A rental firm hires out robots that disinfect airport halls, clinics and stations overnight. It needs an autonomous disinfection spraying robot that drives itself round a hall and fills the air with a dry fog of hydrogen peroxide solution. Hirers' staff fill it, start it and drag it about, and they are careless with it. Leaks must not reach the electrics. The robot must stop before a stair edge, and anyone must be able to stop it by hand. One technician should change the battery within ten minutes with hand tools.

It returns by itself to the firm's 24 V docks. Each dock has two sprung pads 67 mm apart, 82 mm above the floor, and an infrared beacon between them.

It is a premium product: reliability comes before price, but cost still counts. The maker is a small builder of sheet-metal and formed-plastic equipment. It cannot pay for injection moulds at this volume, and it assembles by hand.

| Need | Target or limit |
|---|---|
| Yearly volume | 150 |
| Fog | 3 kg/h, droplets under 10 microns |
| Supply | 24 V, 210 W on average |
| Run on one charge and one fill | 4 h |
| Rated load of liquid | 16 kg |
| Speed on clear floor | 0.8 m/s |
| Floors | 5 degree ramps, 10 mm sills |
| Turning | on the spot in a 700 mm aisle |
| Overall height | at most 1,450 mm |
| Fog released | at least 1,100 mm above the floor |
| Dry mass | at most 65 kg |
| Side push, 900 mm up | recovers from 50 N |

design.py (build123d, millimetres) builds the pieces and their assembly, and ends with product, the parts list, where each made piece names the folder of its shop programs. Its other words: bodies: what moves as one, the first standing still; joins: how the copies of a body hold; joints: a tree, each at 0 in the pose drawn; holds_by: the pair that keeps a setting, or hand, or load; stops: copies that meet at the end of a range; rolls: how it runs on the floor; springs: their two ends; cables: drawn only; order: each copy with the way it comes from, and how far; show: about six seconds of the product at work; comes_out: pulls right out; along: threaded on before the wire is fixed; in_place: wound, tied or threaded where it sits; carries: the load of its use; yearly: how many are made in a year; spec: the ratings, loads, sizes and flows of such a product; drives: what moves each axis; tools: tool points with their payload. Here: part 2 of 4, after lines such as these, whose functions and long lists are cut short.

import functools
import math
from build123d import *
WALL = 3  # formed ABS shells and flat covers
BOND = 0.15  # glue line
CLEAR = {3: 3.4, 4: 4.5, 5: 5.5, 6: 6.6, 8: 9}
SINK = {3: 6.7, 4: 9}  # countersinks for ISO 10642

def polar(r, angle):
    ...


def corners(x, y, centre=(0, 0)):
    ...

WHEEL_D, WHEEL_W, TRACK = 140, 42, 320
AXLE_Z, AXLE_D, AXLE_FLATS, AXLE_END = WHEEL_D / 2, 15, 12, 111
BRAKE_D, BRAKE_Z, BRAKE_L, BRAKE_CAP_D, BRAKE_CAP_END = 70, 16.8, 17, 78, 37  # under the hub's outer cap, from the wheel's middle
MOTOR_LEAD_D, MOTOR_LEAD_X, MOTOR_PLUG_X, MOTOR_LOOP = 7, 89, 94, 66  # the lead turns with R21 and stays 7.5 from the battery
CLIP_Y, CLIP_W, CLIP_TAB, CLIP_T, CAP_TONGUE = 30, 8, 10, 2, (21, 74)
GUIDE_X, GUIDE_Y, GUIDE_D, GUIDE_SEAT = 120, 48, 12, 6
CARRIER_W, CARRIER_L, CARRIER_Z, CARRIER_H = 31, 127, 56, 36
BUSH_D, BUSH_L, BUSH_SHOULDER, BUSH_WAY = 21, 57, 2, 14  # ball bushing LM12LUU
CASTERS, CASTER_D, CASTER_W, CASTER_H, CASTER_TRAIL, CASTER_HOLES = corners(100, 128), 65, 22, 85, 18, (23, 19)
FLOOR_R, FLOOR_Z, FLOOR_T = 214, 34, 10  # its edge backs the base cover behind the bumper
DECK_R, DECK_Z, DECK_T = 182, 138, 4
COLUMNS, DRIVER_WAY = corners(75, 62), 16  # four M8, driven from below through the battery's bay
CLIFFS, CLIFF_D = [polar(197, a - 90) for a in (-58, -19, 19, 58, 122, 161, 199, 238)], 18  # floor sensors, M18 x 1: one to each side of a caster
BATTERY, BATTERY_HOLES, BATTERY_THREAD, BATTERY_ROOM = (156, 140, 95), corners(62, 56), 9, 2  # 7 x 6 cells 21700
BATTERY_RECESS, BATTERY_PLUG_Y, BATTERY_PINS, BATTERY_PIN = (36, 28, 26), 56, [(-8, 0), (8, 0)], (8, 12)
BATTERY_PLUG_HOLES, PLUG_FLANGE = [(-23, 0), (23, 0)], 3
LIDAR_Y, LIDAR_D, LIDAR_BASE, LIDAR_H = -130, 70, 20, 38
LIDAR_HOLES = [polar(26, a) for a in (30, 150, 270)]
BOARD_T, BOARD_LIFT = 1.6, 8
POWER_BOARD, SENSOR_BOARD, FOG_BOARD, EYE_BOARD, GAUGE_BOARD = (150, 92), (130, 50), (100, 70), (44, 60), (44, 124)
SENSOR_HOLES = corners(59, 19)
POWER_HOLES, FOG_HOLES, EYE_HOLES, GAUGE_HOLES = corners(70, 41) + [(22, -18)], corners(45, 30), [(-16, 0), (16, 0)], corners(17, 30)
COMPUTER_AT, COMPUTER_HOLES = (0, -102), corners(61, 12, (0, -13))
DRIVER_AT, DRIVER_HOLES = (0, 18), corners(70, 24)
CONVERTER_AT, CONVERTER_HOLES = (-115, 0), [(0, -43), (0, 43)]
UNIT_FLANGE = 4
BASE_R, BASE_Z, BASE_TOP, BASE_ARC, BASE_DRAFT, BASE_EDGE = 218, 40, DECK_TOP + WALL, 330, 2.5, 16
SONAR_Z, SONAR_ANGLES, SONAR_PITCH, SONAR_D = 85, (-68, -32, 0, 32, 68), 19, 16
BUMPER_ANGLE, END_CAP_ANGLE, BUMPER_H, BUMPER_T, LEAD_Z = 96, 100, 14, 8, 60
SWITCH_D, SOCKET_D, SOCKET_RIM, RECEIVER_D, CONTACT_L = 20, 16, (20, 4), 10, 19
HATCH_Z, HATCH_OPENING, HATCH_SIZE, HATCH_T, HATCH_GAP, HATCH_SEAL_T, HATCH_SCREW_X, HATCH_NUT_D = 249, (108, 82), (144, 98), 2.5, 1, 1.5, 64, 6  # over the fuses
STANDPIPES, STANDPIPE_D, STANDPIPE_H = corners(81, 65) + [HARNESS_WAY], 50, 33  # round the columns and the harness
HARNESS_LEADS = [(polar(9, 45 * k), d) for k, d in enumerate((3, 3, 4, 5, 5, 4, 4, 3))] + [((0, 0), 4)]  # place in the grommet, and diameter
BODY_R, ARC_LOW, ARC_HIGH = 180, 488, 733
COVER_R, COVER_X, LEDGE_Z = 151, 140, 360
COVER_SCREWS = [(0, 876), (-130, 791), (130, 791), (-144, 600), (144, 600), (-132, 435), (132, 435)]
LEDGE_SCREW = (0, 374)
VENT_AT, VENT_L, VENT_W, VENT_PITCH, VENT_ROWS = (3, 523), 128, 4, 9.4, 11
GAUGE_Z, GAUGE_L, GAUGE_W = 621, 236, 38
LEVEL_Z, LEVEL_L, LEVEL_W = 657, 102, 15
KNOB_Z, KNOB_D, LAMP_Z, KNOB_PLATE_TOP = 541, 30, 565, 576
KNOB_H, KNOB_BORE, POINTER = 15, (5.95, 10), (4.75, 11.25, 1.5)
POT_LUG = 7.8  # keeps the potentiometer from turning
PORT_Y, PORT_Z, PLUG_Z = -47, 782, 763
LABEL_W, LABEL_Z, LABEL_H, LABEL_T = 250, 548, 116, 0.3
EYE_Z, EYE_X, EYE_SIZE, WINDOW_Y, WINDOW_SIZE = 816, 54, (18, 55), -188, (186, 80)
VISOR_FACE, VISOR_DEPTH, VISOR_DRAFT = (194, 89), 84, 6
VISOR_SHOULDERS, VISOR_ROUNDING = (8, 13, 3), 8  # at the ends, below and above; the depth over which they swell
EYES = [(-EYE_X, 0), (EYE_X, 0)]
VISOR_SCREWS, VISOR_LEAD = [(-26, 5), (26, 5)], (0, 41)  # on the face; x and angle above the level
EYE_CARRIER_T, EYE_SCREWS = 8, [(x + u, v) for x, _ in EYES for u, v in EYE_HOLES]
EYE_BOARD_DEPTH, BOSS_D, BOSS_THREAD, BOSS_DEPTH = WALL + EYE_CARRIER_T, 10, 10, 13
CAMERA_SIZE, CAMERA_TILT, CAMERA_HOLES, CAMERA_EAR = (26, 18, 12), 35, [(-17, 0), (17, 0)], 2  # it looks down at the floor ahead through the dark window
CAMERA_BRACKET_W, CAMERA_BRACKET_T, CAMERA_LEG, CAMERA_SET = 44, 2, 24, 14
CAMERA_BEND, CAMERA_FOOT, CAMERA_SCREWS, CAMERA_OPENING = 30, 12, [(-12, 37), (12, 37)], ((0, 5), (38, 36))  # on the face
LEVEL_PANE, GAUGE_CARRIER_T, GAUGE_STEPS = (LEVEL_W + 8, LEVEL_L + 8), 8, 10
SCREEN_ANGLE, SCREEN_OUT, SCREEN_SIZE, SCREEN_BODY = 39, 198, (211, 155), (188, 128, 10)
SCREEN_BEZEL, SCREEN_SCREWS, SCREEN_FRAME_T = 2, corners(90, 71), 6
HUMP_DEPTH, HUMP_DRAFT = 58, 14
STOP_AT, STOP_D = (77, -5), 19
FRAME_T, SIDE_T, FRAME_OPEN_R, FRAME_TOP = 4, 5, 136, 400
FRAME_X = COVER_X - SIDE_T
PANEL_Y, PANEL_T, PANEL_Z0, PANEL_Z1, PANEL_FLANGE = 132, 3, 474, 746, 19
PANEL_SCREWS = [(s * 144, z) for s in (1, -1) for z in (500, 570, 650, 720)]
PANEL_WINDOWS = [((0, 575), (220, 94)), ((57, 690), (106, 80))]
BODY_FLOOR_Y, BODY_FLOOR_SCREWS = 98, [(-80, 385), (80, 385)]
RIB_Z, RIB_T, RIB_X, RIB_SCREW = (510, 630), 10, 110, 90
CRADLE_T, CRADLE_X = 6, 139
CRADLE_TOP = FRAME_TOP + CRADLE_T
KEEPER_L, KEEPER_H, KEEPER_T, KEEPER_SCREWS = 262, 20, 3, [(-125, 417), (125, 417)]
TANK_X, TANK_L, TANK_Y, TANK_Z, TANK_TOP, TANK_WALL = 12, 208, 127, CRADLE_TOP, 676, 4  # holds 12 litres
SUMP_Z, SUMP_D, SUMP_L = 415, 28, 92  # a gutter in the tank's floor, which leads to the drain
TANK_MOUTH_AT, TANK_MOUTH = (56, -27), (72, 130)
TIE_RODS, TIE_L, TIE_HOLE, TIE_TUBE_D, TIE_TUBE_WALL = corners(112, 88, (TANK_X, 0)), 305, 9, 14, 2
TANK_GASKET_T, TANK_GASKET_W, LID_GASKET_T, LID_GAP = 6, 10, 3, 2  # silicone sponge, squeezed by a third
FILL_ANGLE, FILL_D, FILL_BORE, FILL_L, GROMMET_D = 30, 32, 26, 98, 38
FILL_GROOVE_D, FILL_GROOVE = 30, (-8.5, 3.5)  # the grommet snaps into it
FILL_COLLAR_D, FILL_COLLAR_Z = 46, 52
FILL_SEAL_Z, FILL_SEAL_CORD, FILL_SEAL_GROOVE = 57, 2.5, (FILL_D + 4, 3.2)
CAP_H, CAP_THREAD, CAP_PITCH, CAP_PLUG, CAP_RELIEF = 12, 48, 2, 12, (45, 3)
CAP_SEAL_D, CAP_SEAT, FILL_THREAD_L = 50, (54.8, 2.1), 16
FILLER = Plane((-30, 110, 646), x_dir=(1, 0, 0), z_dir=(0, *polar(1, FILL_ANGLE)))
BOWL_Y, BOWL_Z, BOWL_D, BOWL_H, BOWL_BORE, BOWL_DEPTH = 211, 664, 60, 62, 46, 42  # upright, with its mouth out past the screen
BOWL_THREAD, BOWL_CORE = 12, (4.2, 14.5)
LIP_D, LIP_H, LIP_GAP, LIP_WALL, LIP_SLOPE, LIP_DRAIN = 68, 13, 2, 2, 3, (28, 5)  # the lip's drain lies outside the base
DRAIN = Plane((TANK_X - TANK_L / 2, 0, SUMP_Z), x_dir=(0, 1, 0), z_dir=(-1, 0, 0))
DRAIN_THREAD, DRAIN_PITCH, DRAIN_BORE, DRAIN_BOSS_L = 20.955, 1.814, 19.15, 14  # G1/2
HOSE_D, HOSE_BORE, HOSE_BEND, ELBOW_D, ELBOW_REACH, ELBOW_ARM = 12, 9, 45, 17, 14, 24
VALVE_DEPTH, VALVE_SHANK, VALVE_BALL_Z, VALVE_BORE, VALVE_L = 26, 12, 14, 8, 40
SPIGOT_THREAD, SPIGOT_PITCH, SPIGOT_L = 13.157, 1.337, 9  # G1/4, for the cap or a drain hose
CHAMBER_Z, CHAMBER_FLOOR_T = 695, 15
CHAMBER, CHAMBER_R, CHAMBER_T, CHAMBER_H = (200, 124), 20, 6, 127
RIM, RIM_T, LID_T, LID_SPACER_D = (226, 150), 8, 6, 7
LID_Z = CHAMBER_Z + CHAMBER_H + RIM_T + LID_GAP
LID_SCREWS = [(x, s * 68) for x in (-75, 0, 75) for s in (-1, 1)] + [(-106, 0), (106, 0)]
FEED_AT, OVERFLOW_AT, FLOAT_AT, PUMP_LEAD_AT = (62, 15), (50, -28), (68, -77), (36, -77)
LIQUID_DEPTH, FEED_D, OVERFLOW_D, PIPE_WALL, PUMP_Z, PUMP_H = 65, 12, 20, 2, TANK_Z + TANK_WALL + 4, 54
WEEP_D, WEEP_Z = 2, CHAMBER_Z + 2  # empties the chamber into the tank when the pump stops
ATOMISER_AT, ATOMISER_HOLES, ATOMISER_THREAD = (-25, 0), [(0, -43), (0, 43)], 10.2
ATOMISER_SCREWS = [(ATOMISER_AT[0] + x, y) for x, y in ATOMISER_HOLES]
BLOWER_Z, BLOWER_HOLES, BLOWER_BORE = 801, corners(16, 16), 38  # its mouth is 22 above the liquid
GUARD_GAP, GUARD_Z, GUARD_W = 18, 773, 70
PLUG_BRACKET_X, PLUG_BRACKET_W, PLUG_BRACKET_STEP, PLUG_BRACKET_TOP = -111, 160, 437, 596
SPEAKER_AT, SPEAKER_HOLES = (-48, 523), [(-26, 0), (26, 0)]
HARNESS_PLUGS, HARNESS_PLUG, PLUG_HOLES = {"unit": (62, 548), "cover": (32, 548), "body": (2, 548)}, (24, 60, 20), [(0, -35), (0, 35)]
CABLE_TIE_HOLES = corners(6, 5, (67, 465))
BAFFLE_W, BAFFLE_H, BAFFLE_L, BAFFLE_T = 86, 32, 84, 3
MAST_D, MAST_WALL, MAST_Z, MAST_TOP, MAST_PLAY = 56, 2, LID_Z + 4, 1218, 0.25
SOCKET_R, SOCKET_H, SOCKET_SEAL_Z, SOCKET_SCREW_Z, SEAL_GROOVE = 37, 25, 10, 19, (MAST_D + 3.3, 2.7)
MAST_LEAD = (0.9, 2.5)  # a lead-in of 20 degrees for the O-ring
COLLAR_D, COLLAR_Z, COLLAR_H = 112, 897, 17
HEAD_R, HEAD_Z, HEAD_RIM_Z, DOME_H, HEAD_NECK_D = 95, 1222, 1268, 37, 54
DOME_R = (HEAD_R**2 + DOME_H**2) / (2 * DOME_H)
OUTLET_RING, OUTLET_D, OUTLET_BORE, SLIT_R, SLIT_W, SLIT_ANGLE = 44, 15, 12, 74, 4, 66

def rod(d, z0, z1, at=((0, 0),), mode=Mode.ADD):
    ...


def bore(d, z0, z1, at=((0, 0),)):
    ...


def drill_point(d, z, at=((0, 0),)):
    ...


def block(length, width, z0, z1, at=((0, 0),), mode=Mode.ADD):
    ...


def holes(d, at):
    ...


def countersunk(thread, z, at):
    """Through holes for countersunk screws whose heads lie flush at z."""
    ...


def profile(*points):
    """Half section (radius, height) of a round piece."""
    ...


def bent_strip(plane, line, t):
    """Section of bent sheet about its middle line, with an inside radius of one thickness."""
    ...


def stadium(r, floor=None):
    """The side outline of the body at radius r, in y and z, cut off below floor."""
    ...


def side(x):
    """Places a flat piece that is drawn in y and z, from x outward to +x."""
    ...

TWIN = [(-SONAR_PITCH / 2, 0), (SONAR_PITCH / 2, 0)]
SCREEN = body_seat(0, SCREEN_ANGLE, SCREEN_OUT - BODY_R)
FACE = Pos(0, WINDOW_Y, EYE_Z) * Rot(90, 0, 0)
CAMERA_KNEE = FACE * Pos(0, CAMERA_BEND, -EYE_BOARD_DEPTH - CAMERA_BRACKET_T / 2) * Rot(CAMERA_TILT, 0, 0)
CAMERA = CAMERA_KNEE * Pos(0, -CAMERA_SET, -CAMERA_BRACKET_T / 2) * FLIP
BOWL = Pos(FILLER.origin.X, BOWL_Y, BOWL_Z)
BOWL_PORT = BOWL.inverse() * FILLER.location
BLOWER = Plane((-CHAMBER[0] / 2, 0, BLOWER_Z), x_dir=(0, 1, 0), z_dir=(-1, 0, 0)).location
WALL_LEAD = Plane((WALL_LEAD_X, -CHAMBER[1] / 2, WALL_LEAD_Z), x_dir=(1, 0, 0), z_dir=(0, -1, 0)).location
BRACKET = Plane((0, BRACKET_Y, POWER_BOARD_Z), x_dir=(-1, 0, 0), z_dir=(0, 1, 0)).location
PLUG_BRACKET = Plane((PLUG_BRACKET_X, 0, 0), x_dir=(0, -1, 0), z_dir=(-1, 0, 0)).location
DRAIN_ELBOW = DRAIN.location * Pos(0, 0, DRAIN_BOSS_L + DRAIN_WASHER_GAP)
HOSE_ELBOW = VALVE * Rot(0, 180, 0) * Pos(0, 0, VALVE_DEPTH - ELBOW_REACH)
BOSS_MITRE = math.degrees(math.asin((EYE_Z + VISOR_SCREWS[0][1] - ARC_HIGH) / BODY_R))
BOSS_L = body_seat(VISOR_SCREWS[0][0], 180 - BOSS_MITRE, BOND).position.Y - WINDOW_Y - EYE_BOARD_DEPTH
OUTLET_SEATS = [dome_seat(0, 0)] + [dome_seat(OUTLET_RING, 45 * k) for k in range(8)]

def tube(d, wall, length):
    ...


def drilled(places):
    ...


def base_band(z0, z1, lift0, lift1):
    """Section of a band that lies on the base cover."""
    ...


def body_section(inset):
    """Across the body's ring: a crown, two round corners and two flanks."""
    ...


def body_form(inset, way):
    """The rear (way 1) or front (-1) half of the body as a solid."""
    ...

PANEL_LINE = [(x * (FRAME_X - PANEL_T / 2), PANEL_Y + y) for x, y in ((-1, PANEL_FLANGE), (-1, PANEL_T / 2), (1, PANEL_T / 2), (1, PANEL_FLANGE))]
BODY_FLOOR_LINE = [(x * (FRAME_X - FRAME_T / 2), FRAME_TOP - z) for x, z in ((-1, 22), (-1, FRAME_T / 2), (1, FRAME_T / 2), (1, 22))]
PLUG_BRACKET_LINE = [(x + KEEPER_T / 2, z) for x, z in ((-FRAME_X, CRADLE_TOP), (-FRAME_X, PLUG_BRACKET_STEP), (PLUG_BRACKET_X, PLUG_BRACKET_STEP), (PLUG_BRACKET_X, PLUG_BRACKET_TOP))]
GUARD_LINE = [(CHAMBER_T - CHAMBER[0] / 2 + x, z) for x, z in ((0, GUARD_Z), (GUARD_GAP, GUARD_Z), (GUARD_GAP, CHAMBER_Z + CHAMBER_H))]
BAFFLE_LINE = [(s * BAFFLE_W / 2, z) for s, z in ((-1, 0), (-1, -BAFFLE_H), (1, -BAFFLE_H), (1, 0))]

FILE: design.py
def make_frame_panel():
    filler_z = FILLER.origin.Z + (PANEL_Y + PANEL_T / 2 - FILLER.origin.Y) * math.tan(math.radians(FILL_ANGLE))
    with BuildPart() as part:
        extrude(bent_strip(Plane.XY.offset(PANEL_Z0), PANEL_LINE, PANEL_T), PANEL_Z1 - PANEL_Z0, dir=(0, 0, 1))
        with BuildSketch(Plane.XZ):
            with Locations(*[(s * RIB_SCREW, z + RIB_T / 2) for s in (1, -1) for z in RIB_Z]):
                Circle(CLEAR[4] / 2)
            with Locations((FILLER.origin.X, filler_z)):
                Circle(23)
            for middle, size in PANEL_WINDOWS:
                with Locations(middle):
                    RectangleRounded(*size, 12)
        extrude(amount=-BODY_R, mode=Mode.SUBTRACT)
        with Locations(side(0)):
            bore(4, -COVER_X, COVER_X, [p for p in PANEL_SCREWS if p[0] > 0])
            bore(6.5, -COVER_X, COVER_X, [max(COVER_SCREWS)])  # room for a cover screw's tip
    return part.part


def make_body_floor():
    with BuildPart() as part:
        extrude(bent_strip(Plane.XZ, BODY_FLOOR_LINE, FRAME_T), BODY_FLOOR_Y, both=True)
        bore(CLEAR[8], FRAME_TOP - FRAME_T, FRAME_TOP, COLUMNS)
        with Locations(side(0)):
            bore(4, -COVER_X, COVER_X, BODY_FLOOR_SCREWS)
    return part.part


def cover_blank():
    edge = stadium(COVER_R - 0.5, LEDGE_Z + WALL + 0.2)
    with BuildSketch() as sketch:
        add(edge)
        holes(6, COVER_SCREWS + [LEDGE_SCREW])  # wide, to centre the cover and let it grow with heat
    return sketch.sketch


def make_right_cover():
    blank = cover_blank()
    with BuildPart() as part:
        with BuildSketch():
            add(blank)
            with Locations(VENT_AT), GridLocations(0, VENT_PITCH, 1, VENT_ROWS):
                SlotOverall(VENT_L, VENT_W, mode=Mode.SUBTRACT)
        extrude(amount=WALL)
    return part.part


def make_vent_grille():
    with BuildPart() as part:
        with BuildSketch():
            with Locations(VENT_AT):
                RectangleRounded(VENT_L + 24, (VENT_ROWS - 1) * VENT_PITCH - VENT_W - 1, 3)
                with GridLocations(VENT_L / 3, VENT_PITCH, 3, VENT_ROWS - 2):
                    SlotOverall(VENT_L / 3 - 5, VENT_W, mode=Mode.SUBTRACT)
        extrude(amount=2)
    return part.part


def make_left_cover():
    blank = cover_blank()
    with BuildPart() as part:
        with BuildSketch():
            add(blank)
            with Locations((0, GAUGE_Z)):
                SlotOverall(GAUGE_L, GAUGE_W, rotation=90, mode=Mode.SUBTRACT)
            holes(6.5, [(PORT_Y, PORT_Z), (PORT_Y, PLUG_Z)])
        extrude(amount=WALL)
    return part.part


def control_holes():
    holes(7.2, [(0, KNOB_Z)])
    holes(3.1, [(0, LAMP_Z)])


def make_gauge_panel():
    with BuildPart() as part:
        with BuildSketch():
            with Locations((0, GAUGE_Z)):
                RectangleRounded(GAUGE_W + 24, GAUGE_L + 24, 10)
            with Locations((0, LEVEL_Z)):
                SlotOverall(LEVEL_L, LEVEL_W, rotation=90, mode=Mode.SUBTRACT)
            control_holes()
            holes(3, [(POT_LUG, KNOB_Z)])
        extrude(amount=WALL)
    return part.part


def make_level_window():
    """Smoked; a bar of ten lamps behind it shows the level."""
    with BuildPart() as part:
        with BuildSketch():
            with Locations((0, LEVEL_Z)):
                RectangleRounded(*LEVEL_PANE, 5)
        extrude(amount=2)
    return part.part


def make_gauge_carrier():
    with BuildPart() as part:
        with BuildSketch():
            RectangleRounded(*GAUGE_BOARD, 4)
            RectangleRounded(*[v + 0.6 for v in LEVEL_PANE], 5, mode=Mode.SUBTRACT)
            holes(3, GAUGE_HOLES)
        extrude(amount=GAUGE_CARRIER_T)
    return part.part


def make_knob_plate():
    with BuildPart() as part:
        with BuildSketch():
            with Locations((0, GAUGE_Z)):
                SlotOverall(GAUGE_L - 1, GAUGE_W - 1, rotation=90)
            split(bisect_by=Plane.ZX.offset(KNOB_PLATE_TOP), keep=Keep.BOTTOM)
            control_holes()
        extrude(amount=1)
    return part.part


def make_knob():
    r = KNOB_D / 2
    with BuildPart() as part:
        revolve(profile((0, 0), (r, 0), (r - 1, KNOB_H - 1), (r - 2, KNOB_H), (0, KNOB_H)), Axis.Z)
        bore(KNOB_BORE[0], 0, KNOB_BORE[1])
        with BuildSketch(Plane.XY.offset(KNOB_H)):
            SlotCenterPoint(((POINTER[0] + POINTER[1]) / 2, 0), (POINTER[1], 0), POINTER[2])
        extrude(amount=-0.5, mode=Mode.SUBTRACT)
    return part.part


def make_label():
    outer, inner = body_section(-BOND - LABEL_T), body_section(-BOND)
    with BuildPart() as part:
        with BuildSketch():
            add(outer)
            add(inner, mode=Mode.SUBTRACT)
            with Locations((0, BODY_R)):
                Rectangle(LABEL_W, 30, mode=Mode.INTERSECT)
        extrude(amount=LABEL_H, dir=(0, 0, 1))
    return part.part


@functools.cache
def visor_form(inset):
    with BuildPart() as part:
        for k in range(11):
            depth = VISOR_DEPTH * (k / 10) ** 1.6
            end, below, above = [s * (1 - math.exp(-depth / VISOR_ROUNDING)) + depth * math.tan(math.radians(VISOR_DRAFT)) for s in VISOR_SHOULDERS]
            with BuildSketch(Plane(FACE).offset(-depth)):
                with Locations((0, (above - below) / 2)):
                    SlotOverall(VISOR_FACE[0] + 2 * end, VISOR_FACE[1] + above + below)
        loft()
        ends = part.faces().sort_by(Axis.Y)
        if inset:
            add(part.solid().hollow([ends[-1]], -inset), mode=Mode.SUBTRACT)
        else:
            fillet(ends[0].edges(), WALL)
    return part.part


def window_opening():
    with BuildSketch() as sketch:
        SlotOverall(WINDOW_SIZE[0] + 0.6, WINDOW_SIZE[1] + 0.6)
    return sketch.sketch


def make_visor():
    outer, inner, opening = visor_form(0), visor_form(WALL), FACE * window_opening()
    with BuildPart() as part:
        add(outer)
        add(inner, mode=Mode.SUBTRACT)
        add(body_form(-BOND, -1), mode=Mode.SUBTRACT)
        extrude(opening, -WALL - 1, mode=Mode.SUBTRACT)
    return part.part


def make_eye_carrier():
    with BuildPart() as part:
        with BuildSketch():
            SlotOverall(WINDOW_SIZE[0] + 4, WINDOW_SIZE[1] + 4)
            with Locations(*EYES):
                RectangleRounded(EYE_SIZE[0] - 2, EYE_SIZE[1] - 2, 1, mode=Mode.SUBTRACT)
            with Locations(CAMERA_OPENING[0]):
                RectangleRounded(*CAMERA_OPENING[1], 3, mode=Mode.SUBTRACT)
            holes(3, EYE_SCREWS + CAMERA_SCREWS)
        extrude(amount=EYE_CARRIER_T)
        countersunk(4, EYE_CARRIER_T, VISOR_SCREWS)
    return part.part


CAMERA_LINE = [(p.Y, p.Z) for p in (CAMERA_KNEE.position + Vector(0, 0, CAMERA_FOOT), CAMERA_KNEE.position, (CAMERA_KNEE * Pos(0, -CAMERA_LEG)).position)]


def make_camera_bracket():
    with BuildPart() as part:
        extrude(bent_strip(Plane.YZ, CAMERA_LINE, CAMERA_BRACKET_T), CAMERA_BRACKET_W / 2, both=True)
        with Locations(CAMERA):
            block(22, 11, -CAMERA_BRACKET_T, 0, mode=Mode.SUBTRACT)
            bore(3, -CAMERA_BRACKET_T, 0, CAMERA_HOLES)
        with Locations(FACE):
            bore(CLEAR[3], -EYE_BOARD_DEPTH - CAMERA_BRACKET_T, -EYE_BOARD_DEPTH, CAMERA_SCREWS)
    return part.part


def make_visor_boss():
    with BuildPart() as part:
        rod(BOSS_D, 0, BOSS_L + BOSS_D)
        split(bisect_by=Plane((0, 0, BOSS_L), z_dir=(0, *polar(1, 90 + BOSS_MITRE))), keep=Keep.BOTTOM)
        bore(4, 0, BOSS_THREAD)
        bore(3.3, 0, BOSS_DEPTH)
        drill_point(3.3, BOSS_DEPTH)
    return part.part


def make_eye_window():
    """Black to the eye, clear to infrared."""
    with BuildPart() as part:
        with BuildSketch():
            SlotOverall(*WINDOW_SIZE)
            with Locations(*EYES):
                RectangleRounded(EYE_SIZE[0] + 0.3, EYE_SIZE[1] + 0.3, 1, mode=Mode.SUBTRACT)
        extrude(amount=3)
    return part.part


def make_eye_diffuser():
    with BuildPart() as part:
        with BuildSketch():
            RectangleRounded(*EYE_SIZE, 1)
        extrude(amount=3)
    return part.part


def hump_form(inset):
    """The hump under the screen, with its face at z = 0."""
    with BuildPart() as part:
        for depth in (inset, HUMP_DEPTH):
            grow = 2.5 + depth * math.tan(math.radians(HUMP_DRAFT)) - inset / math.cos(math.radians(HUMP_DRAFT))
            with BuildSketch(Plane.XY.offset(-depth)):
                RectangleRounded(SCREEN_SIZE[0] + 2 * grow, SCREEN_SIZE[1] + 2 * grow, 4 + grow)
        loft()
        if not inset:
            fillet(part.edges().group_by(Axis.Z)[-1], WALL)
    return part.part


def screen_opening():
    with BuildSketch() as sketch:
        RectangleRounded(SCREEN_BODY[0] + 1, SCREEN_BODY[1] + 1, 8.5)
    return sketch.sketch


def make_screen_housing():
    outer, inner, opening = hump_form(0), hump_form(WALL), screen_opening()
    with BuildPart() as part:
        add(outer)
        add(inner, mode=Mode.SUBTRACT)
        add(SCREEN.inverse() * body_form(-BOND, 1), mode=Mode.SUBTRACT)
        extrude(opening, -WALL - 1, mode=Mode.SUBTRACT)
        bore(CLEAR[3], -WALL - 1, 0, SCREEN_SCREWS)
    return part.part


def make_screen_frame():
    opening = screen_opening()
    with BuildPart() as part:
        with BuildSketch():
            RectangleRounded(*[v - 0.5 for v in SCREEN_SIZE], 4)
            add(opening, mode=Mode.SUBTRACT)
            holes(3, SCREEN_SCREWS)
        extrude(amount=SCREEN_FRAME_T)
    return part.part


# ================================================================ fog unit
def make_cradle():
    with BuildPart() as part:
        with BuildSketch():
            RectangleRounded(2 * CRADLE_X, 2 * BODY_FLOOR_Y, 6)
            RectangleRounded(100, 70, 12, mode=Mode.SUBTRACT)
            RectangleRounded(DRAIN_BOSS_L + 10 - DRAIN.origin.X, SUMP_D + 4, 4, align=(Align.MAX, Align.CENTER), mode=Mode.SUBTRACT)  # for the gutter and the drain
            holes(15, COLUMNS)  # they drop over the heads of the body's bolts
            holes(6, TIE_RODS)
        extrude(amount=CRADLE_T)
    return part.part


def make_cradle_keeper():
    """Screwed to the left side frame, it holds the cradle down."""
    with BuildPart() as part:
        with BuildSketch():
            with Locations((0, CRADLE_TOP + KEEPER_H / 2)):
                RectangleRounded(KEEPER_L, KEEPER_H, 3)
            holes(4, KEEPER_SCREWS)
        extrude(amount=KEEPER_T)
    return part.part


def make_plug_bracket():
    """Its foot is the cradle's keeper on the right."""
    top = CRADLE_TOP + KEEPER_H
    with BuildPart() as part:
        extrude(bent_strip(Plane.XZ, PLUG_BRACKET_LINE, KEEPER_T), PLUG_BRACKET_W / 2, both=True)
        block(KEEPER_T, KEEPER_L, CRADLE_TOP, top, [(PLUG_BRACKET_LINE[0][0], 0)])
        with Locations(side(-FRAME_X)):
            bore(4, 0, KEEPER_T, KEEPER_SCREWS)
        with Locations(PLUG_BRACKET):
            bore(3, -KEEPER_T, 0, [(x + u, z + v) for x, z in HARNESS_PLUGS.values() for u, v in PLUG_HOLES] + [(SPEAKER_AT[0] + u, SPEAKER_AT[1]) for u, _ in SPEAKER_HOLES])
            bore(5, -KEEPER_T, 0, CABLE_TIE_HOLES)
    return part.part


@functools.cache
def tank_form(inset):
    with BuildPart() as part:
        with BuildSketch(Plane.YZ.offset(TANK_X)) as section:
            with Locations((0, (TANK_Z + TANK_TOP) / 2)):
                Rectangle(2 * (TANK_Y - inset), TANK_TOP - TANK_Z - 2 * inset)
            with Locations(Pos(FILLER.origin.Y, FILLER.origin.Z) * Rot(0, 0, FILL_ANGLE) * Pos(50 - inset, 0)):
                Rectangle(100, 200, mode=Mode.SUBTRACT)
            fillet(section.vertices().group_by(Axis.Y)[0], 60 - inset)
            fillet([v for v in section.vertices() if v.Y > ARC_LOW], 16 - inset)
        extrude(amount=TANK_L / 2 - inset, both=True)
        ends = part.faces().sort_by(Axis.X)
        fillet(ends[0].edges() + ends[-1].edges(), 12 - inset)
        with Locations(DRAIN.location):
            rod(SUMP_D - 2 * inset, -SUMP_L, -inset)
            with Locations((0, 0, -SUMP_L)):
                Sphere(SUMP_D / 2 - inset)
    return part.part


def tank_mouth():
    with BuildSketch() as sketch:
        with Locations(TANK_MOUTH_AT):
            RectangleRounded(*TANK_MOUTH, 12)
    return sketch.sketch


def make_tank():
    mouth = Pos(0, 0, TANK_TOP - 6) * tank_mouth()
    with BuildPart() as part:
        add(tank_form(0))
        add(tank_form(TANK_WALL), mode=Mode.SUBTRACT)
        extrude(mouth, 10, mode=Mode.SUBTRACT)
        drilled([(FILLER.location, GROMMET_D), (DRAIN.location, DRAIN_BORE)])
    return part.part


def make_drain_boss():
    inner, outer = DRAIN_THREAD / 2, SUMP_D / 2
    with BuildPart() as part:
        revolve(profile((inner, 0), (outer - 1, 0), (outer, 1), (outer, DRAIN_BOSS_L - 0.5), (outer - 0.5, DRAIN_BOSS_L), (inner, DRAIN_BOSS_L)), Axis.Z)
    return part.part


def make_tank_gasket():
    """It runs round the edge of the tank's top, where the walls carry it."""
    size = (TANK_L - 24, 186)
    with BuildPart() as part:
        with BuildSketch():
            with Locations((TANK_X, -11)):
                RectangleRounded(*size, TANK_GASKET_W + 6)
                RectangleRounded(*[v - 2 * TANK_GASKET_W for v in size], 6, mode=Mode.SUBTRACT)
        extrude(amount=TANK_GASKET_T)
    return part.part


def make_tie_tube():
    """Holds the tank sideways and sets the gasket's squeeze; it is sawn to suit the tank's height."""
    return tube(TIE_TUBE_D, TIE_TUBE_WALL, CHAMBER_Z - CHAMBER_FLOOR_T - CRADLE_TOP)


def make_chamber_floor():
    with BuildPart() as part:
        with BuildSketch():
            with Locations((TANK_X, -3)):
                RectangleRounded(TANK_L + 36, 206, 10)
            with Locations((FRAME_X, 0)):
                RectangleRounded(40, GAUGE_BOARD[0] + 10, 6, mode=Mode.SUBTRACT)  # room for the gauge
            holes(TIE_HOLE, TIE_RODS)  # wide, to set the mast upright
            holes(FEED_D + 0.2, [FEED_AT])
            holes(OVERFLOW_D + 0.2, [OVERFLOW_AT])
            holes(10, [FLOAT_AT])
            holes(12, [PUMP_LEAD_AT])
        extrude(amount=CHAMBER_FLOOR_T)
        bore(4, CHAMBER_FLOOR_T - ATOMISER_THREAD, CHAMBER_FLOOR_T, ATOMISER_SCREWS)
        bore(3.3, CHAMBER_FLOOR_T - ATOMISER_THREAD - 1.1, CHAMBER_FLOOR_T, ATOMISER_SCREWS)
    return part.part


def chamber_opening():
    RectangleRounded(CHAMBER[0] - 2 * CHAMBER_T, CHAMBER[1] - 2 * CHAMBER_T, CHAMBER_R - CHAMBER_T, mode=Mode.SUBTRACT)


def make_chamber_wall():
    with BuildPart() as part:
        with BuildSketch():
            RectangleRounded(*CHAMBER, CHAMBER_R)
            chamber_opening()
        extrude(amount=CHAMBER_H)
        with Locations(Pos(0, 0, -CHAMBER_Z) * BLOWER):
            bore(BLOWER_BORE, -CHAMBER_T, 0)
            bore(3, -CHAMBER_T, 0, BLOWER_HOLES)
        with Locations(Pos(0, 0, -CHAMBER_Z) * WALL_LEAD):
            bore(12, -CHAMBER_T, 0)
    return part.part


def chamber_frame(t, screw_d):
    with BuildPart() as part:
        with BuildSketch():
            RectangleRounded(*RIM, CHAMBER_R + 8)
            chamber_opening()
            holes(screw_d, LID_SCREWS)
        extrude(amount=t)
    return part.part


def make_chamber_rim():
    return chamber_frame(RIM_T, 4)


def make_lid_gasket():
    return chamber_frame(LID_GASKET_T, LID_SPACER_D + 0.2)


def make_chamber_lid():
    with BuildPart() as part:
        with BuildSketch():
            RectangleRounded(*RIM, CHAMBER_R + 8)
            holes(CLEAR[4], LID_SCREWS)
            holes(MAST_D + 6.2, [(0, 0)])
        extrude(amount=LID_T)
    return part.part


def make_baffle():
    """One leg turns the blower's air down onto the liquid; the fog comes in at the open ends."""
    with BuildPart() as part:
        extrude(bent_strip(Plane.XZ, BAFFLE_LINE, BAFFLE_T), BAFFLE_L / 2, both=True)
    return part.part


def make_splash_guard():
    """It stands between the discs and the blower's mouth; the air passes round its sides."""
    with BuildPart() as part:
        extrude(bent_strip(Plane.XZ, GUARD_LINE, BAFFLE_T), GUARD_W / 2, both=True)
    return part.part

FEED_Z, OVERFLOW_Z = PUMP_Z + PUMP_H - 12, TANK_TOP - TANK_WALL - 2


def make_feed_pipe():
    return tube(FEED_D, PIPE_WALL, CHAMBER_Z + LIQUID_DEPTH + 12 - FEED_Z)


def make_overflow_pipe():
    length = CHAMBER_Z + LIQUID_DEPTH - OVERFLOW_Z
    with BuildPart() as part:
        rod(OVERFLOW_D, 0, length)
        bore(OVERFLOW_D - 2 * PIPE_WALL, 0, length)
        with Locations(side(0)):
            bore(WEEP_D, 0, OVERFLOW_D, [(0, WEEP_Z - OVERFLOW_Z)])
    return part.part


def make_mast_socket():
    r, seat = MAST_D / 2, MAST_Z - LID_Z
    with BuildPart() as part:
        revolve(profile((r - MAST_WALL, 0), (r + 2.5, 0), (r + 3, 0.5), (r + 3, LID_T), (SOCKET_R, LID_T), (SOCKET_R, SOCKET_H - 1), (SOCKET_R - 1, SOCKET_H), (r + 1, SOCKET_H),
                        (r + MAST_PLAY, SOCKET_H - 2), (r + MAST_PLAY, seat), (r - MAST_WALL, seat)), Axis.Z)
        bore(SEAL_GROOVE[0], SOCKET_SEAL_Z - SEAL_GROOVE[1] / 2, SOCKET_SEAL_Z + SEAL_GROOVE[1] / 2)
        with Locations(side(0)):
            bore(4, r - 1, SOCKET_R + 1, [(0, SOCKET_SCREW_Z)])
    return part.part


def make_filler_neck():
    r, inner = FILL_D / 2, FILL_BORE / 2
    with BuildPart() as part:
        revolve(profile((inner, -15), (r - 1.8, -15), (r, -10), (r, FILL_L - 0.5), (r - 0.5, FILL_L), (inner, FILL_L)), Axis.Z)
        revolve(profile(*[(x, z) for x, ends in ((FILL_GROOVE_D / 2, FILL_GROOVE), (r + 1, FILL_GROOVE[::-1])) for z in ends]), Axis.Z, mode=Mode.SUBTRACT)
    return part.part


def make_filler_bowl():
    """The neck is cemented into its side, level with its floor."""
    r = BOWL_D / 2
    with BuildPart() as part:
        revolve(profile((0, 0), (r - 3, 0), (r, 3), (r, BOWL_H - 0.5), (r - 0.5, BOWL_H), (0, BOWL_H)), Axis.Z)
        bore(BOWL_BORE, BOWL_H - BOWL_DEPTH, BOWL_H)
        bore(CAP_THREAD, BOWL_H - FILL_THREAD_L, BOWL_H)
        bore(CAP_SEAT[0], BOWL_H - CAP_SEAT[1], BOWL_H)  # holds the cap's O-ring
        bore(5, 0, BOWL_THREAD)
        bore(BOWL_CORE[0], 0, BOWL_CORE[1])
        with Locations(BOWL_PORT):
            bore(FILL_D + 0.2, FILL_COLLAR_Z, FILL_L)
            drill_point(FILL_D + 0.2, FILL_L)
    return part.part


def lip_plan(inset, back):
    r = LIP_D / 2 - inset
    with BuildSketch() as sketch:
        with BuildLine():
            ThreePointArc((r, 0), (0, r), (-r, 0))
            Polyline((-r, 0), (-r, back), (r, back), (r, 0))
        make_face()
    return sketch.sketch


def make_drip_lip():
    """It carries the filler bowl, and leads what is spilt to the floor, clear of the base."""
    bottom, drain = -LIP_GAP - LIP_H, [(0, LIP_DRAIN[0])]
    outer = Pos(0, 0, bottom) * lip_plan(0, -LIP_D)
    inner = Pos(0, 0, bottom + 2 * LIP_WALL) * Rot(-LIP_SLOPE, 0, 0) * lip_plan(LIP_WALL, BODY_R + LIP_WALL - BOWL_Y)
    with BuildPart() as part:
        extrude(outer, LIP_H, dir=(0, 0, 1))
        with BuildSketch(Plane.YZ):  # a gusset spreads the load over the glue line
            Polygon((-10, bottom), (-LIP_D, bottom), (-LIP_D, bottom + 10 - LIP_D), align=None)
        extrude(amount=LIP_D / 2, both=True)
        add(BOWL.inverse() * body_form(-BOND, 1), mode=Mode.SUBTRACT)
        extrude(inner, LIP_H, dir=(0, 0, 1), mode=Mode.SUBTRACT)
        rod(20, bottom, 0)
        rod(LIP_DRAIN[1] + 2 * LIP_WALL, bottom - 5, bottom, drain)
        bore(LIP_DRAIN[1], bottom - 5, 0, drain)
        bore(CLEAR[5], bottom, 0)
    return part.part


def make_filler_collar():
    """Bonded inside the shell, it seals round the neck."""
    with BuildPart() as part:
        rod(FILL_COLLAR_D, FILL_COLLAR_Z, FILL_L)
        add(FILLER.location.inverse() * body_form(WALL + 0.05, 1), mode=Mode.INTERSECT)
        bore(FILL_D + 0.5, FILL_COLLAR_Z, FILL_L)
        bore(FILL_SEAL_GROOVE[0], FILL_SEAL_Z - FILL_SEAL_GROOVE[1] / 2, FILL_SEAL_Z + FILL_SEAL_GROOVE[1] / 2)
    return part.part


def make_filler_cap():
    """M48 x 2, with a knurled rim."""
    r, relief, outer = CAP_THREAD / 2, CAP_RELIEF[0] / 2, BOWL_D / 2
    with BuildPart() as part:
        revolve(profile((0, -CAP_PLUG), (r - 1.3, -CAP_PLUG), (r, 1.3 - CAP_PLUG), (r, -CAP_RELIEF[1]), (relief, -CAP_RELIEF[1]), (relief, 0), (outer, 0),
                        (outer, CAP_H - 1), (outer - 1, CAP_H), (0, CAP_H)), Axis.Z)
    return part.part


# ================================================================ mast and head
def make_mast():
    r, length = MAST_D / 2, MAST_TOP - MAST_Z
    with BuildPart() as part:
        revolve(profile((r - MAST_WALL, 0), (r - MAST_LEAD[0], 0), (r, MAST_LEAD[1]), (r, length), (r - MAST_WALL, length)), Axis.Z)
    return part.part


def make_mast_collar():
    r, outer = MAST_D / 2 + MAST_PLAY, COLLAR_D / 2
    with BuildPart() as part:
        revolve(profile((r, 0), (outer - 0.5, 0), (outer, 0.5), (outer, COLLAR_H), (r + 0.5, COLLAR_H), (r, COLLAR_H - 0.5)), Axis.Z)
        fillet(part.edges().group_by(Axis.Z)[-1].sort_by(SortBy.RADIUS)[-1], 3)
    return part.part


def make_head_spigot():
    r, h = MAST_D / 2 - MAST_WALL - 0.05, HEAD_Z - MAST_TOP
    with BuildPart() as part:
        revolve(profile((r - 3, -24), (r - 1, -24), (r, -22), (r, 0), (HEAD_NECK_D / 2, 0), (HEAD_NECK_D / 2, h), (r - 3, h)), Axis.Z)
    return part.part


def cone_form(inset, bottom=0, top=HEAD_RIM_Z - HEAD_Z):
    slope = (HEAD_R - HEAD_NECK_D / 2) / (HEAD_RIM_Z - HEAD_Z)
    r = HEAD_NECK_D / 2 - inset * math.hypot(1, slope)
    with BuildPart() as part:
        revolve(profile((0, bottom), (r + slope * bottom, bottom), (r + slope * top, top), (0, top)), Axis.Z)
    return part.part


def make_head_cone():
    outer, inner = cone_form(0, BOND, HEAD_RIM_Z - HEAD_Z - BOND), cone_form(WALL)
    with BuildPart() as part:
        add(outer)
        add(inner, mode=Mode.SUBTRACT)
    return part.part


def dome_form(inset, bottom=0):
    r, centre = DOME_R - inset, DOME_H - DOME_R
    rim = (math.sqrt(r**2 - (bottom - centre) ** 2), bottom)
    with BuildPart() as part:
        with BuildSketch(Plane.XZ):
            with BuildLine():
                RadiusArc((0, DOME_H - inset), rim, r)
                Polyline(rim, (0, bottom), (0, DOME_H - inset))
            make_face()
        revolve(axis=Axis.Z)
    return part.part


def make_head_dome():
    outer, inner = dome_form(0), dome_form(WALL)
    with BuildPart() as part:
        add(outer)
        add(inner, mode=Mode.SUBTRACT)
        with BuildSketch():
            for k in range(4):
                SlotArc(Edge.make_circle(SLIT_R, start_angle=45 - SLIT_ANGLE / 2, end_angle=45 + SLIT_ANGLE / 2), SLIT_W, rotation=90 * k)
        extrude(amount=DOME_H, dir=(0, 0, 1), mode=Mode.SUBTRACT)
        drilled([(seat, OUTLET_D) for seat in OUTLET_SEATS])
    return part.part


def make_outlet():
    r, inner = OUTLET_D / 2 - 0.1, OUTLET_BORE / 2
    with BuildPart() as part:
        revolve(profile((inner, -5), (r - 0.4, -5), (r, -4), (r, 0), (8.5, 0), (8.5, 1.2), (7.7, 2), (inner, 2)), Axis.Z)
    return part.part


# ================================================================ boards
def board(size, screws):
    with BuildPart() as part:
        with BuildSketch():
            RectangleRounded(*size, 2)
            holes(3.2, screws)
        extrude(amount=BOARD_T)
    return part.part


def make_power_board():
    return board(POWER_BOARD, POWER_HOLES)


def make_sensor_board():
    return board(SENSOR_BOARD, SENSOR_HOLES)


def make_fog_board():
    return board(FOG_BOARD, FOG_HOLES)


def make_eye_board():
    return board(EYE_BOARD, EYE_HOLES)


def make_gauge_board():
    return board(GAUGE_BOARD, GAUGE_HOLES)


# ================================================================ bought parts
def make_motor_stator():
    """About the wheel's middle; the axle points to -z."""
    end, shoulder = AXLE_END - TRACK / 2, GUIDE_X + CARRIER_W / 2 - TRACK / 2
    with BuildPart() as part:
        rod(AXLE_D, end, BRAKE_Z + BRAKE_L)
        rod(92, -11, 11)
        rod(32, -BRAKE_Z, BRAKE_Z)
        chamfer(part.edges().group_by(Axis.Z)[0], 0.5)
        block(20, 4, end, shoulder, [(0, s * (AXLE_FLATS / 2 + 2)) for s in (1, -1)], Mode.SUBTRACT)
    return part.part


def make_motor_rotor():
    half, r, cap = WHEEL_W / 2, AXLE_D / 2 + 0.05, BRAKE_CAP_D / 2
    with BuildPart() as part:
        revolve(profile((r, -half - 2), (20, -half - 2), (24, -half + 1), (54, -half + 1), (54, half - 1), (cap, half - 1), (cap, BRAKE_CAP_END - 2), (cap - 2, BRAKE_CAP_END), (0, BRAKE_CAP_END),
                        (0, 17), (46.5, 17), (46.5, -17), (r, -17)), Axis.Z)
        bore(BRAKE_D + 1, 17, BRAKE_Z + BRAKE_L + 0.2)
    return part.part


def make_tyre():
    with BuildPart() as part:
        rod(WHEEL_D, -WHEEL_W / 2, WHEEL_W / 2)
        fillet(part.edges().filter_by(GeomType.CIRCLE), 10)
        bore(108, -WHEEL_W, WHEEL_W)
    return part.part


def make_guide_bush():
    with BuildPart() as part:
        rod(BUSH_D - 0.03, 0, BUSH_L)
        chamfer(part.edges().filter_by(GeomType.CIRCLE), 0.5)
        bore(GUIDE_D, 0, BUSH_L)
    return part.part


def make_caster_plate():
    with BuildPart() as part:
        with BuildSketch(Plane.XY.offset(CASTER_H - 2.5)):
            RectangleRounded(58, 50, 5)
            holes(CLEAR[5], corners(*CASTER_HOLES))
        extrude(amount=2.5)
        rod(10, CASTER_H - 13, CASTER_H - 2.5)
        rod(16, CASTER_H - 15, CASTER_H - 13)
    return part.part


def make_caster_fork():
    r, crown, inner = CASTER_D / 2, CASTER_H - 13, CASTER_W / 2 + 1
    with BuildPart() as part:
        rod(42, crown + 0.1, CASTER_H - 2.6)
        bore(10.1, crown, CASTER_H)
        for s in (1, -1):
            with BuildSketch(Plane.YZ.offset(s * inner)):
                Polygon((-13, crown + 1), (CASTER_TRAIL - 9, r - 8), (CASTER_TRAIL + 9, r - 8), (CASTER_TRAIL + 9, r + 10), (13, crown + 1), align=None)
            extrude(amount=2.5 * s, dir=(1, 0, 0))
        with Locations(side(0)):
            rod(8, -inner - 4, inner + 4, [(CASTER_TRAIL, r)])
    return part.part


def make_caster_wheel():
    half = CASTER_W / 2
    with BuildPart() as part:
        rod(CASTER_D, -half, half)
        fillet(part.edges().filter_by(GeomType.CIRCLE), 6)
        rod(18, -half - 0.8, half + 0.8)
        bore(8.1, -half - 1, half + 1)
    return part.part


def make_cliff_sensor():
    """It looks down, along -z."""
    with BuildPart() as part:
        rod(CLIFF_D, -FLOOR_T - 1, 0)
        with BuildSketch():
            RegularPolygon(11, 6, major_radius=False)
        extrude(amount=4)
        rod(16, 4, 18)
        bore(13, -FLOOR_T - 1, -FLOOR_T)
    return part.part


def make_battery():
    length, width, depth = BATTERY_RECESS
    floor = BATTERY[2] - depth
    with BuildPart() as part:
        block(*BATTERY[:2], 0, BATTERY[2])
        fillet(part.edges(), 3)
        block(length, width, floor, BATTERY[2], [(0, BATTERY_PLUG_Y)], Mode.SUBTRACT)
        bore(BATTERY_PIN[0] + 0.2, floor - BATTERY_PIN[1] - 1, floor, [(x, BATTERY_PLUG_Y) for x, _ in BATTERY_PINS])  # touch-proof sleeves
        bore(5, 0, BATTERY_THREAD, BATTERY_HOLES)  # blind bosses of the steel case
    return part.part


def make_battery_plug():
    """It hangs under the deck and floats by 2 in its flange; its cones find the battery's sleeves as the tray goes home."""
    d, length = BATTERY_PIN
    face = DECK_Z - FLOOR_Z - BATTERY[2] + BATTERY_RECESS[2] - 1
    with BuildPart() as part:
        rod(d, face, face + length, BATTERY_PINS)
        chamfer(part.edges().group_by(Axis.Z)[-1], 2.5)
        block(30, 20, 0, face)
        block(56, 14, 0, PLUG_FLANGE)
        bore(CLEAR[3], 0, PLUG_FLANGE, BATTERY_PLUG_HOLES)
    return part.part


def make_lead_clip():
    """A cushioned P-clip, about the lead, which runs along y."""
    r = AXLE_FLATS / 2
    with BuildPart() as part:
        block(CLIP_TAB + 4, CLIP_W, r - CLIP_T, r, [(CLIP_TAB / 2 + 2, 0)])
        bore(CLEAR[3], 0, r, [(CLIP_TAB, 0)])
        with Locations(Rot(90, 0, 0)):
            rod(2 * r - 0.4, -CLIP_W / 2, CLIP_W / 2)
            bore(MOTOR_LEAD_D, -CLIP_W / 2, CLIP_W / 2)
    return part.part


def make_lidar_base():
    with BuildPart() as part:
        rod(LIDAR_D, 0, LIDAR_BASE)
        chamfer(part.edges().group_by(Axis.Z)[-1], 1.5)
        block(13, 6, 0, 5, mode=Mode.SUBTRACT)  # keyed socket
        rod(20, LIDAR_BASE, LIDAR_BASE + 6)
        rod(26, LIDAR_BASE + 6, LIDAR_BASE + 8)
        bore(3, 0, 7, LIDAR_HOLES)
    return part.part


def make_lidar_head():
    with BuildPart() as part:
        rod(LIDAR_D - 4, LIDAR_BASE + 0.2, LIDAR_H)
        fillet(part.edges().group_by(Axis.Z)[-1], 3)
        bore(20.1, LIDAR_BASE, LIDAR_BASE + 6)
        bore(26.4, LIDAR_BASE + 5.9, LIDAR_BASE + 8.2)
        with Locations(Rot(90, 0, 0)):
            bore(9, 27, 40, [(-10, 28), (10, 28)])
    return part.part


def make_floor_camera():
    """It looks along -z."""
    with BuildPart() as part:
        block(*CAMERA_SIZE[:2], 0, CAMERA_SIZE[2])
        fillet(part.edges().filter_by(Axis.Z), 2)
        block(CAMERA_BRACKET_W - 2, 8, 0, CAMERA_EAR)
        bore(CLEAR[3], 0, CAMERA_EAR, CAMERA_HOLES)
        bore(7, 0, 1, [(-2, 0)])  # lens
        block(3, 3, 0, 1, [(4, 0)], Mode.SUBTRACT)  # emitter
    return part.part


def cased_unit(size, flange, screws, sockets, fins=0):
    """A box on a flange, with sockets (x, y, length, width) on its top."""
    with BuildPart() as part:
        block(*size[:2], 0, size[2])
        fillet(part.edges().filter_by(Axis.Z), 3)
        if fins:
            block(4, size[1], size[2] - 6, size[2], [(8 * k - 4 * (fins - 1), 0) for k in range(fins)], Mode.SUBTRACT)
        block(*flange[:2], 0, UNIT_FLANGE, [flange[2]])
        bore(CLEAR[4], 0, UNIT_FLANGE, screws)
        for x, y, length, width in sockets:
            block(length, width, size[2] - 6, size[2] + 6, [(x, y)])
    return part.part


def make_computer():
    return cased_unit((108, 86, 42), (134, 40, (0, -13)), COMPUTER_HOLES, [(0, 36, 96, 10)], 12)


def make_wheel_driver():
    return cased_unit((128, 92, 31), (150, 64, (0, 0)), DRIVER_HOLES, [(0, 38, 110, 10), (0, -38, 40, 10)])


def make_converter():
    return cased_unit((60, 74, 32), (24, 98, (0, 0)), CONVERTER_HOLES, [(10, 30, 30, 10)], 6)


def make_sonar():
    with BuildPart() as part:
        rod(21.5, 0, 2.5, TWIN)
        rod(SONAR_D - 0.2, -14, 0, TWIN)
        bore(13, 1, 3, TWIN)
        rod(8, 1, 2, TWIN)
    return part.part


def make_bumper():
    section = Rot(0, 0, -90 - BUMPER_ANGLE) * base_band(BASE_Z, BASE_Z + BUMPER_H, 0.1, BUMPER_T)
    with BuildPart() as part:
        revolve(section, Axis.Z, 2 * BUMPER_ANGLE)
        fillet([e for e in part.edges() if e.length > 100 and e.radius > BASE_R + 3], 4)
    return part.part


def panel_part(d, flange, height, depth):
    with BuildPart() as part:
        rod(flange, 0, height)
        chamfer(part.edges().group_by(Axis.Z)[-1], 0.8)
        rod(d, -depth, 0)
    return part.part


def make_socket_cap():
    d, h = SOCKET_RIM
    with BuildPart() as part:
        rod(d + 3, 0.5, h + 1.5)
        chamfer(part.edges().group_by(Axis.Z)[-1], 0.8)
        block(8, 8, 2, 4, [(0, -d / 2 - 3)])  # pull tab
        bore(d - 0.8, 0, h)
    return part.part


def make_stop_button():
    with BuildPart() as part:
        revolve(profile((0, -34), (8, -34), (8, -16), (STOP_D / 2, -16), (STOP_D / 2, 0), (11, 0), (11, 2), (9, 2), (9, 7), (0, 7)), Axis.Z)
    return part.part


def make_stop_mushroom():
    with BuildPart() as part:
        revolve(profile((0, 7), (6, 7), (6, 11), (13.5, 14), (13.5, 16), (11, 17.5), (0, 18)), Axis.Z)
    return part.part


def make_screen():
    length, width, depth = SCREEN_BODY
    with BuildPart() as part:
        with BuildSketch():
            RectangleRounded(*SCREEN_SIZE, 4)
        extrude(amount=SCREEN_BEZEL)
        with BuildSketch():
            RectangleRounded(length, width, 8)
        extrude(amount=-depth)
        countersunk(3, SCREEN_BEZEL, SCREEN_SCREWS)
    return part.part


def make_potentiometer():
    with BuildPart() as part:
        rod(17, -9, 0)
        rod(7, 0, 6.5)
        block(1.2, 2.4, 0, 2.4, [(POT_LUG, 0)])
        block(14, 8, -4, -2, [(0, -11)])
        bore(6.1, -7, 7)
        with BuildSketch(Plane.XY.offset(-7)):  # the wiper's room, with its stop
            Circle(7)
            Polygon((0, 0), polar(12, 150), polar(12, 210), align=None, mode=Mode.SUBTRACT)
        extrude(amount=3, mode=Mode.SUBTRACT)
    return part.part


def make_potentiometer_shaft():
    with BuildPart() as part:
        rod(6, -6.9, 16.5)
        with BuildSketch(Plane.XY.offset(-6.9)):
            Polygon((0, 0), polar(6.8, -15), polar(6.8, 15), align=None)
        extrude(amount=2.8)
    return part.part


def make_lamp():
    with BuildPart() as part:
        rod(3, 1, 5.16)
        fillet(part.edges().group_by(Axis.Z)[-1], 1.4)
        rod(3.8, 0, 1)
        block(3, 0.5, -4, 0)
    return part.part


def make_atomiser():
    discs = [(x, y) for x in (-36, 0, 36) for y in (-17, 17)]
    with BuildPart() as part:
        block(120, 72, 0, 36)
        fillet(part.edges().filter_by(Axis.Z), 6)
        block(16, 98, 0, 3)
        rod(28, 36, 39, discs)
        bore(20, 36, 39, discs)
        rod(5, 36, 56, [(54, 0)])  # level probe
        rod(9, 36, 48, [(-53, 0)])
        bore(CLEAR[4], 0, 3, ATOMISER_HOLES)
    return part.part


def make_pump():
    with BuildPart() as part:
        rod(38, 0, PUMP_H - 16)
        rod(18, PUMP_H - 16, PUMP_H)
        bore(FEED_D - 0.16, PUMP_H - 12, PUMP_H)
        bore(8, 0, PUMP_H)
        block(40, 8, 0, 8, mode=Mode.SUBTRACT)  # inlet
    return part.part


def make_level_switch():
    with BuildPart() as part:
        rod(10, 0, CHAMBER_FLOOR_T + 3)
        with BuildSketch():
            RegularPolygon(9, 6)
        extrude(amount=-6)
        rod(8, -263, -6)
        rod(22, -260, -238)  # the float, in a dry tank
    return part.part


def make_blower():
    with BuildPart() as part:
        block(40, 40, 0, 28)
        fillet(part.edges().filter_by(Axis.Z), 3)
        bore(BLOWER_BORE, 0, 28)
        bore(CLEAR[3], 0, 28, BLOWER_HOLES)
        rod(18, 0, 26)
        block(39, 2, 0, 3)
        block(2, 39, 0, 3)
        for k in range(5):
            with Locations(Rot(0, 0, 72 * k) * Pos(13, 0, 16) * Rot(40, 0, 0)):
                Box(9.5, 1, 12)
    return part.part


def make_speaker():
    with BuildPart() as part:
        rod(42, 0, 14)
        block(60, 12, 0, 3)
        revolve(profile((0, 10), (6, 10), (19, 14), (0, 14)), Axis.Z, mode=Mode.SUBTRACT)
        bore(CLEAR[3], 0, 3, SPEAKER_HOLES)
    return part.part


def elbow(stem_d, stem_l, flange=0):
    """A push-in elbow; its stem points to -z and its socket to +x."""
    corner = Pos(0, 0, ELBOW_REACH) * side(0)
    with BuildPart() as part:
        rod(stem_d, -stem_l, 0)
        rod(ELBOW_D, 0, ELBOW_REACH + ELBOW_D / 2 + 1)
        if flange:
            rod(flange, 0, 5)
        with Locations(corner):
            rod(ELBOW_D - 0.5, 0, ELBOW_ARM)
            bore(HOSE_BORE - 0.2, 0, ELBOW_ARM)
            bore(HOSE_D - 0.1, ELBOW_ARM / 2, ELBOW_ARM)
        bore(HOSE_BORE, -stem_l, ELBOW_REACH + HOSE_BORE / 2 + 0.5)
    return part.part


def make_drain_elbow():
    return elbow(DRAIN_THREAD, 10, SUMP_D - 1)


def make_hose_elbow():
    return elbow(HOSE_D, VALVE_SHANK - 2)


def make_drain_hose():
    """It lies level, from the tank's gutter round to the valve at the rear."""
    start, end = [(place * Pos(ELBOW_ARM / 2, 0, ELBOW_REACH)).position for place in (DRAIN_ELBOW, HOSE_ELBOW)]
    with BuildPart() as part:
        with BuildLine(Plane.XY.offset(SUMP_Z)) as way:
            FilletPolyline((start.X, start.Y), (start.X, end.Y), (end.X, end.Y), radius=HOSE_BEND)
        with BuildSketch(Plane(start, z_dir=(0, 1, 0))):
            Circle(HOSE_D / 2)
            holes(HOSE_BORE, [(0, 0)])
        sweep(path=way.line)
    return part.part


def make_drain_valve():
    ball = Pos(0, 0, VALVE_BALL_Z) * side(0)
    with BuildPart() as part:
        rod(DRAIN_THREAD, -VALVE_SHANK, 0)
        rod(28, 0, 3)
        rod(24, 3, 2 * VALVE_BALL_Z - 2)
        rod(SPIGOT_THREAD, 0, VALVE_L)
        with Locations(ball):
            rod(16, 0, 16)
            Sphere(7.55, mode=Mode.SUBTRACT)
            bore(6.1, 0, 16)
        with BuildSketch(Plane(ball).offset(11)):  # room for the stop of the quarter turn
            Polygon((0, 0), polar(7, -15), polar(7, 45), polar(7, 105), align=None)
        extrude(amount=3, mode=Mode.SUBTRACT)
        bore(VALVE_BORE, -VALVE_SHANK, VALVE_L)
        bore(HOSE_D - 0.05, -VALVE_SHANK, -2)
    return part.part


def make_drain_cap():
    with BuildPart() as part:
        rod(19, -SPIGOT_L, 3)
        chamfer(part.edges().group_by(Axis.Z)[-1], 1)
        bore(SPIGOT_THREAD, -SPIGOT_L, 0)
    return part.part


def make_drain_lever():
    """Drawn shut, about its stem."""
    with BuildPart() as part:
        Sphere(7.5, rotation=(0, 0, 90))
        rod(6, 0, 17)
        with BuildSketch(Plane.XY.offset(11.1)):
            Polygon((0, 0), polar(5.6, -15), polar(5.6, 15), align=None)
        extrude(amount=2.8)
        with BuildSketch(Plane.XY.offset(16.2)):
            SlotCenterPoint((12, 0), (24, 0), 10)
        extrude(amount=6)
        with Locations(side(0)):
            bore(VALVE_BORE, -8, 8)
    return part.part


def make_harness_plug():
    """Both halves, mated."""
    width, length, height = HARNESS_PLUG
    with BuildPart() as part:
        block(width, length, 0, height)
        fillet(part.edges().group_by(Axis.Z)[-1].filter_by(Axis.Y), 4)
        block(width + 2, 8, 0, height + 2)
        block(12, length + 20, 0, PLUG_FLANGE)
        bore(CLEAR[3], 0, PLUG_FLANGE, PLUG_HOLES)
    return part.part


def make_harness_grommet():
    """Slit to each hole, it closes round the leads and stops the standpipe."""
    with BuildPart() as part:
        rod(STANDPIPE_D - 2 * PIPE_WALL + 2.6, -10, 0)
        chamfer(part.edges().group_by(Axis.Z)[0], 3)
        rod(STANDPIPE_D + 2, 0, 2)
        for place, d in HARNESS_LEADS:
            bore(d, -10, 2, [place])
    return part.part


def make_grommet():
    with BuildPart() as part:
        rod(GROMMET_D, -8, 0)
        rod(GROMMET_D + 8, 0, 3)
        rod(GROMMET_D + 2, -8, -TANK_WALL - 0.3)
        bore(FILL_GROOVE_D - 1, -8, 3)
    return part.part


def cable_bush(d):
    with BuildPart() as part:
        rod(1.03 * d, -DECK_T, 0)
        rod(d + 4, 0, 1)
        bore(d - 2, -DECK_T, 1)
    return part.part


def make_gland():
    with BuildPart() as part:
        rod(12, -8, 5.5)
        with BuildSketch():
            RegularPolygon(7.5, 6, major_radius=False)
        extrude(amount=3.5)
        revolve(profile((0, 5.5), (8.35, 5.5), (8.35, 16), (6, 22), (0, 22)), Axis.Z)
        bore(6, -8, 22)
    return part.part


def o_ring(inner, cord):
    with BuildPart() as part:
        Torus((inner + cord) / 2, cord / 2)
    return part.part


HEADS = {"ISO7380": {3: (5.7, 1.65), 4: (7.6, 2.2), 5: (9.5, 2.75), 6: (10.5, 3.3), 8: (14, 4.4)}, "ISO4762": {3: (5.5, 3), 5: (8.5, 5), 6: (10, 6)},
         "ISO7045": {5: (9.5, 3.7)}}


def countersunk_screw(d, length):
    with BuildPart() as part:
        revolve(profile((0, -length), (0.39 * d, -length), (d / 2, 0.11 * d - length), (d / 2, (d - SINK[d]) / 2), (SINK[d] / 2, 0), (0, 0)), Axis.Z)
        with BuildSketch():
            RegularPolygon(0.36 * d, 6)
        extrude(amount=-0.37 * d, mode=Mode.SUBTRACT)
    return part.part


@functools.cache
def screw(name):
    """A screw by its standard's name, such as ISO7380 M6x16."""
    kind, size = name.split()
    d, length = (float(v) for v in size.lstrip("M").split("x"))
    if kind == "ISO10642":
        return countersunk_screw(d, length)
    across, high = HEADS[kind][d]
    rim, top = {"ISO7380": (0.15, 0.42), "ISO4762": (0.9, 0.9)}.get(kind, (0.45, 0.62))
    with BuildPart() as part:
        revolve(profile((0, -length), (0.39 * d, -length), (d / 2, 0.11 * d - length), (d / 2, 0), (across / 2, 0), (across / 2, rim * high),
                        (across / 2 * (0.6 + 0.4 * top), (0.55 + 0.45 * rim) * high), (across / 2 * top, high), (0, high)), Axis.Z)
        with BuildSketch(Plane.XY.offset(high)):
            if kind in ("ISO7380", "ISO4762"):
                RegularPolygon(0.33 * d, 6)
            else:
                Rectangle(0.9 * d, 0.2 * d)
                Rectangle(0.2 * d, 0.9 * d)
        extrude(amount=-0.55 * high, mode=Mode.SUBTRACT)
    return part.part


def nut(d, flats, high):
    with BuildPart() as part:
        with BuildSketch():
            RegularPolygon(flats / 2, 6, major_radius=False)
            holes(d, [(0, 0)])
        extrude(amount=high)
    return part.part


def make_lock_nut():
    with BuildPart() as part:
        add(nut(6, 10, 5.2))
        revolve(profile((3, 5.2), (4.7, 5.2), (4, 7), (3, 7)), Axis.Z)
    return part.part


def make_insert():
    with BuildPart() as part:
        rod(5, -6, 0)
        bore(4, -6, 0)
    return part.part


def make_rivet_nut():
    with BuildPart() as part:
        rod(9, 0, HATCH_GAP - 0.1)
        rod(HATCH_NUT_D, -8, 0)
        bore(4, -8, HATCH_GAP)
    return part.part


def standoff(d, flats, length, stud):
    """A hexagon standoff with a stud."""
    with BuildPart() as part:
        with BuildSketch():
            RegularPolygon(flats / 2, 6, major_radius=False)
        extrude(amount=length)
        rod(d, -stud, 0)
        bore(d, length - 2 * d, length)
    return part.part


def make_contact_lug():
    with BuildPart() as part:
        with BuildSketch():
            Circle(6)
            Rectangle(5, 16, align=(Align.CENTER, Align.MAX))
            holes(6.4, [(0, 0)])
        extrude(amount=1)
    return part.part


def pin(d, length):
    with BuildPart() as part:
        rod(d, -length, 0)
    return part.part


# ================================================================ places
def at(points, z, turn=Location()):
    return [Pos(x, y, z) * turn for x, y in points]


def on(seat, points, z=0):
    return [seat * Pos(x, y, z) for x, y in points]


BOTH = [Location(), Rot(0, 0, 180)]
WHEELS = [turn * side(TRACK / 2) * Pos(0, AXLE_Z) for turn in BOTH]
CARRIERS = [turn * Pos(GUIDE_X, 0, CARRIER_Z) for turn in BOTH]
POWER_SEAT = BRACKET * Pos(0, 0, BOARD_LIFT)
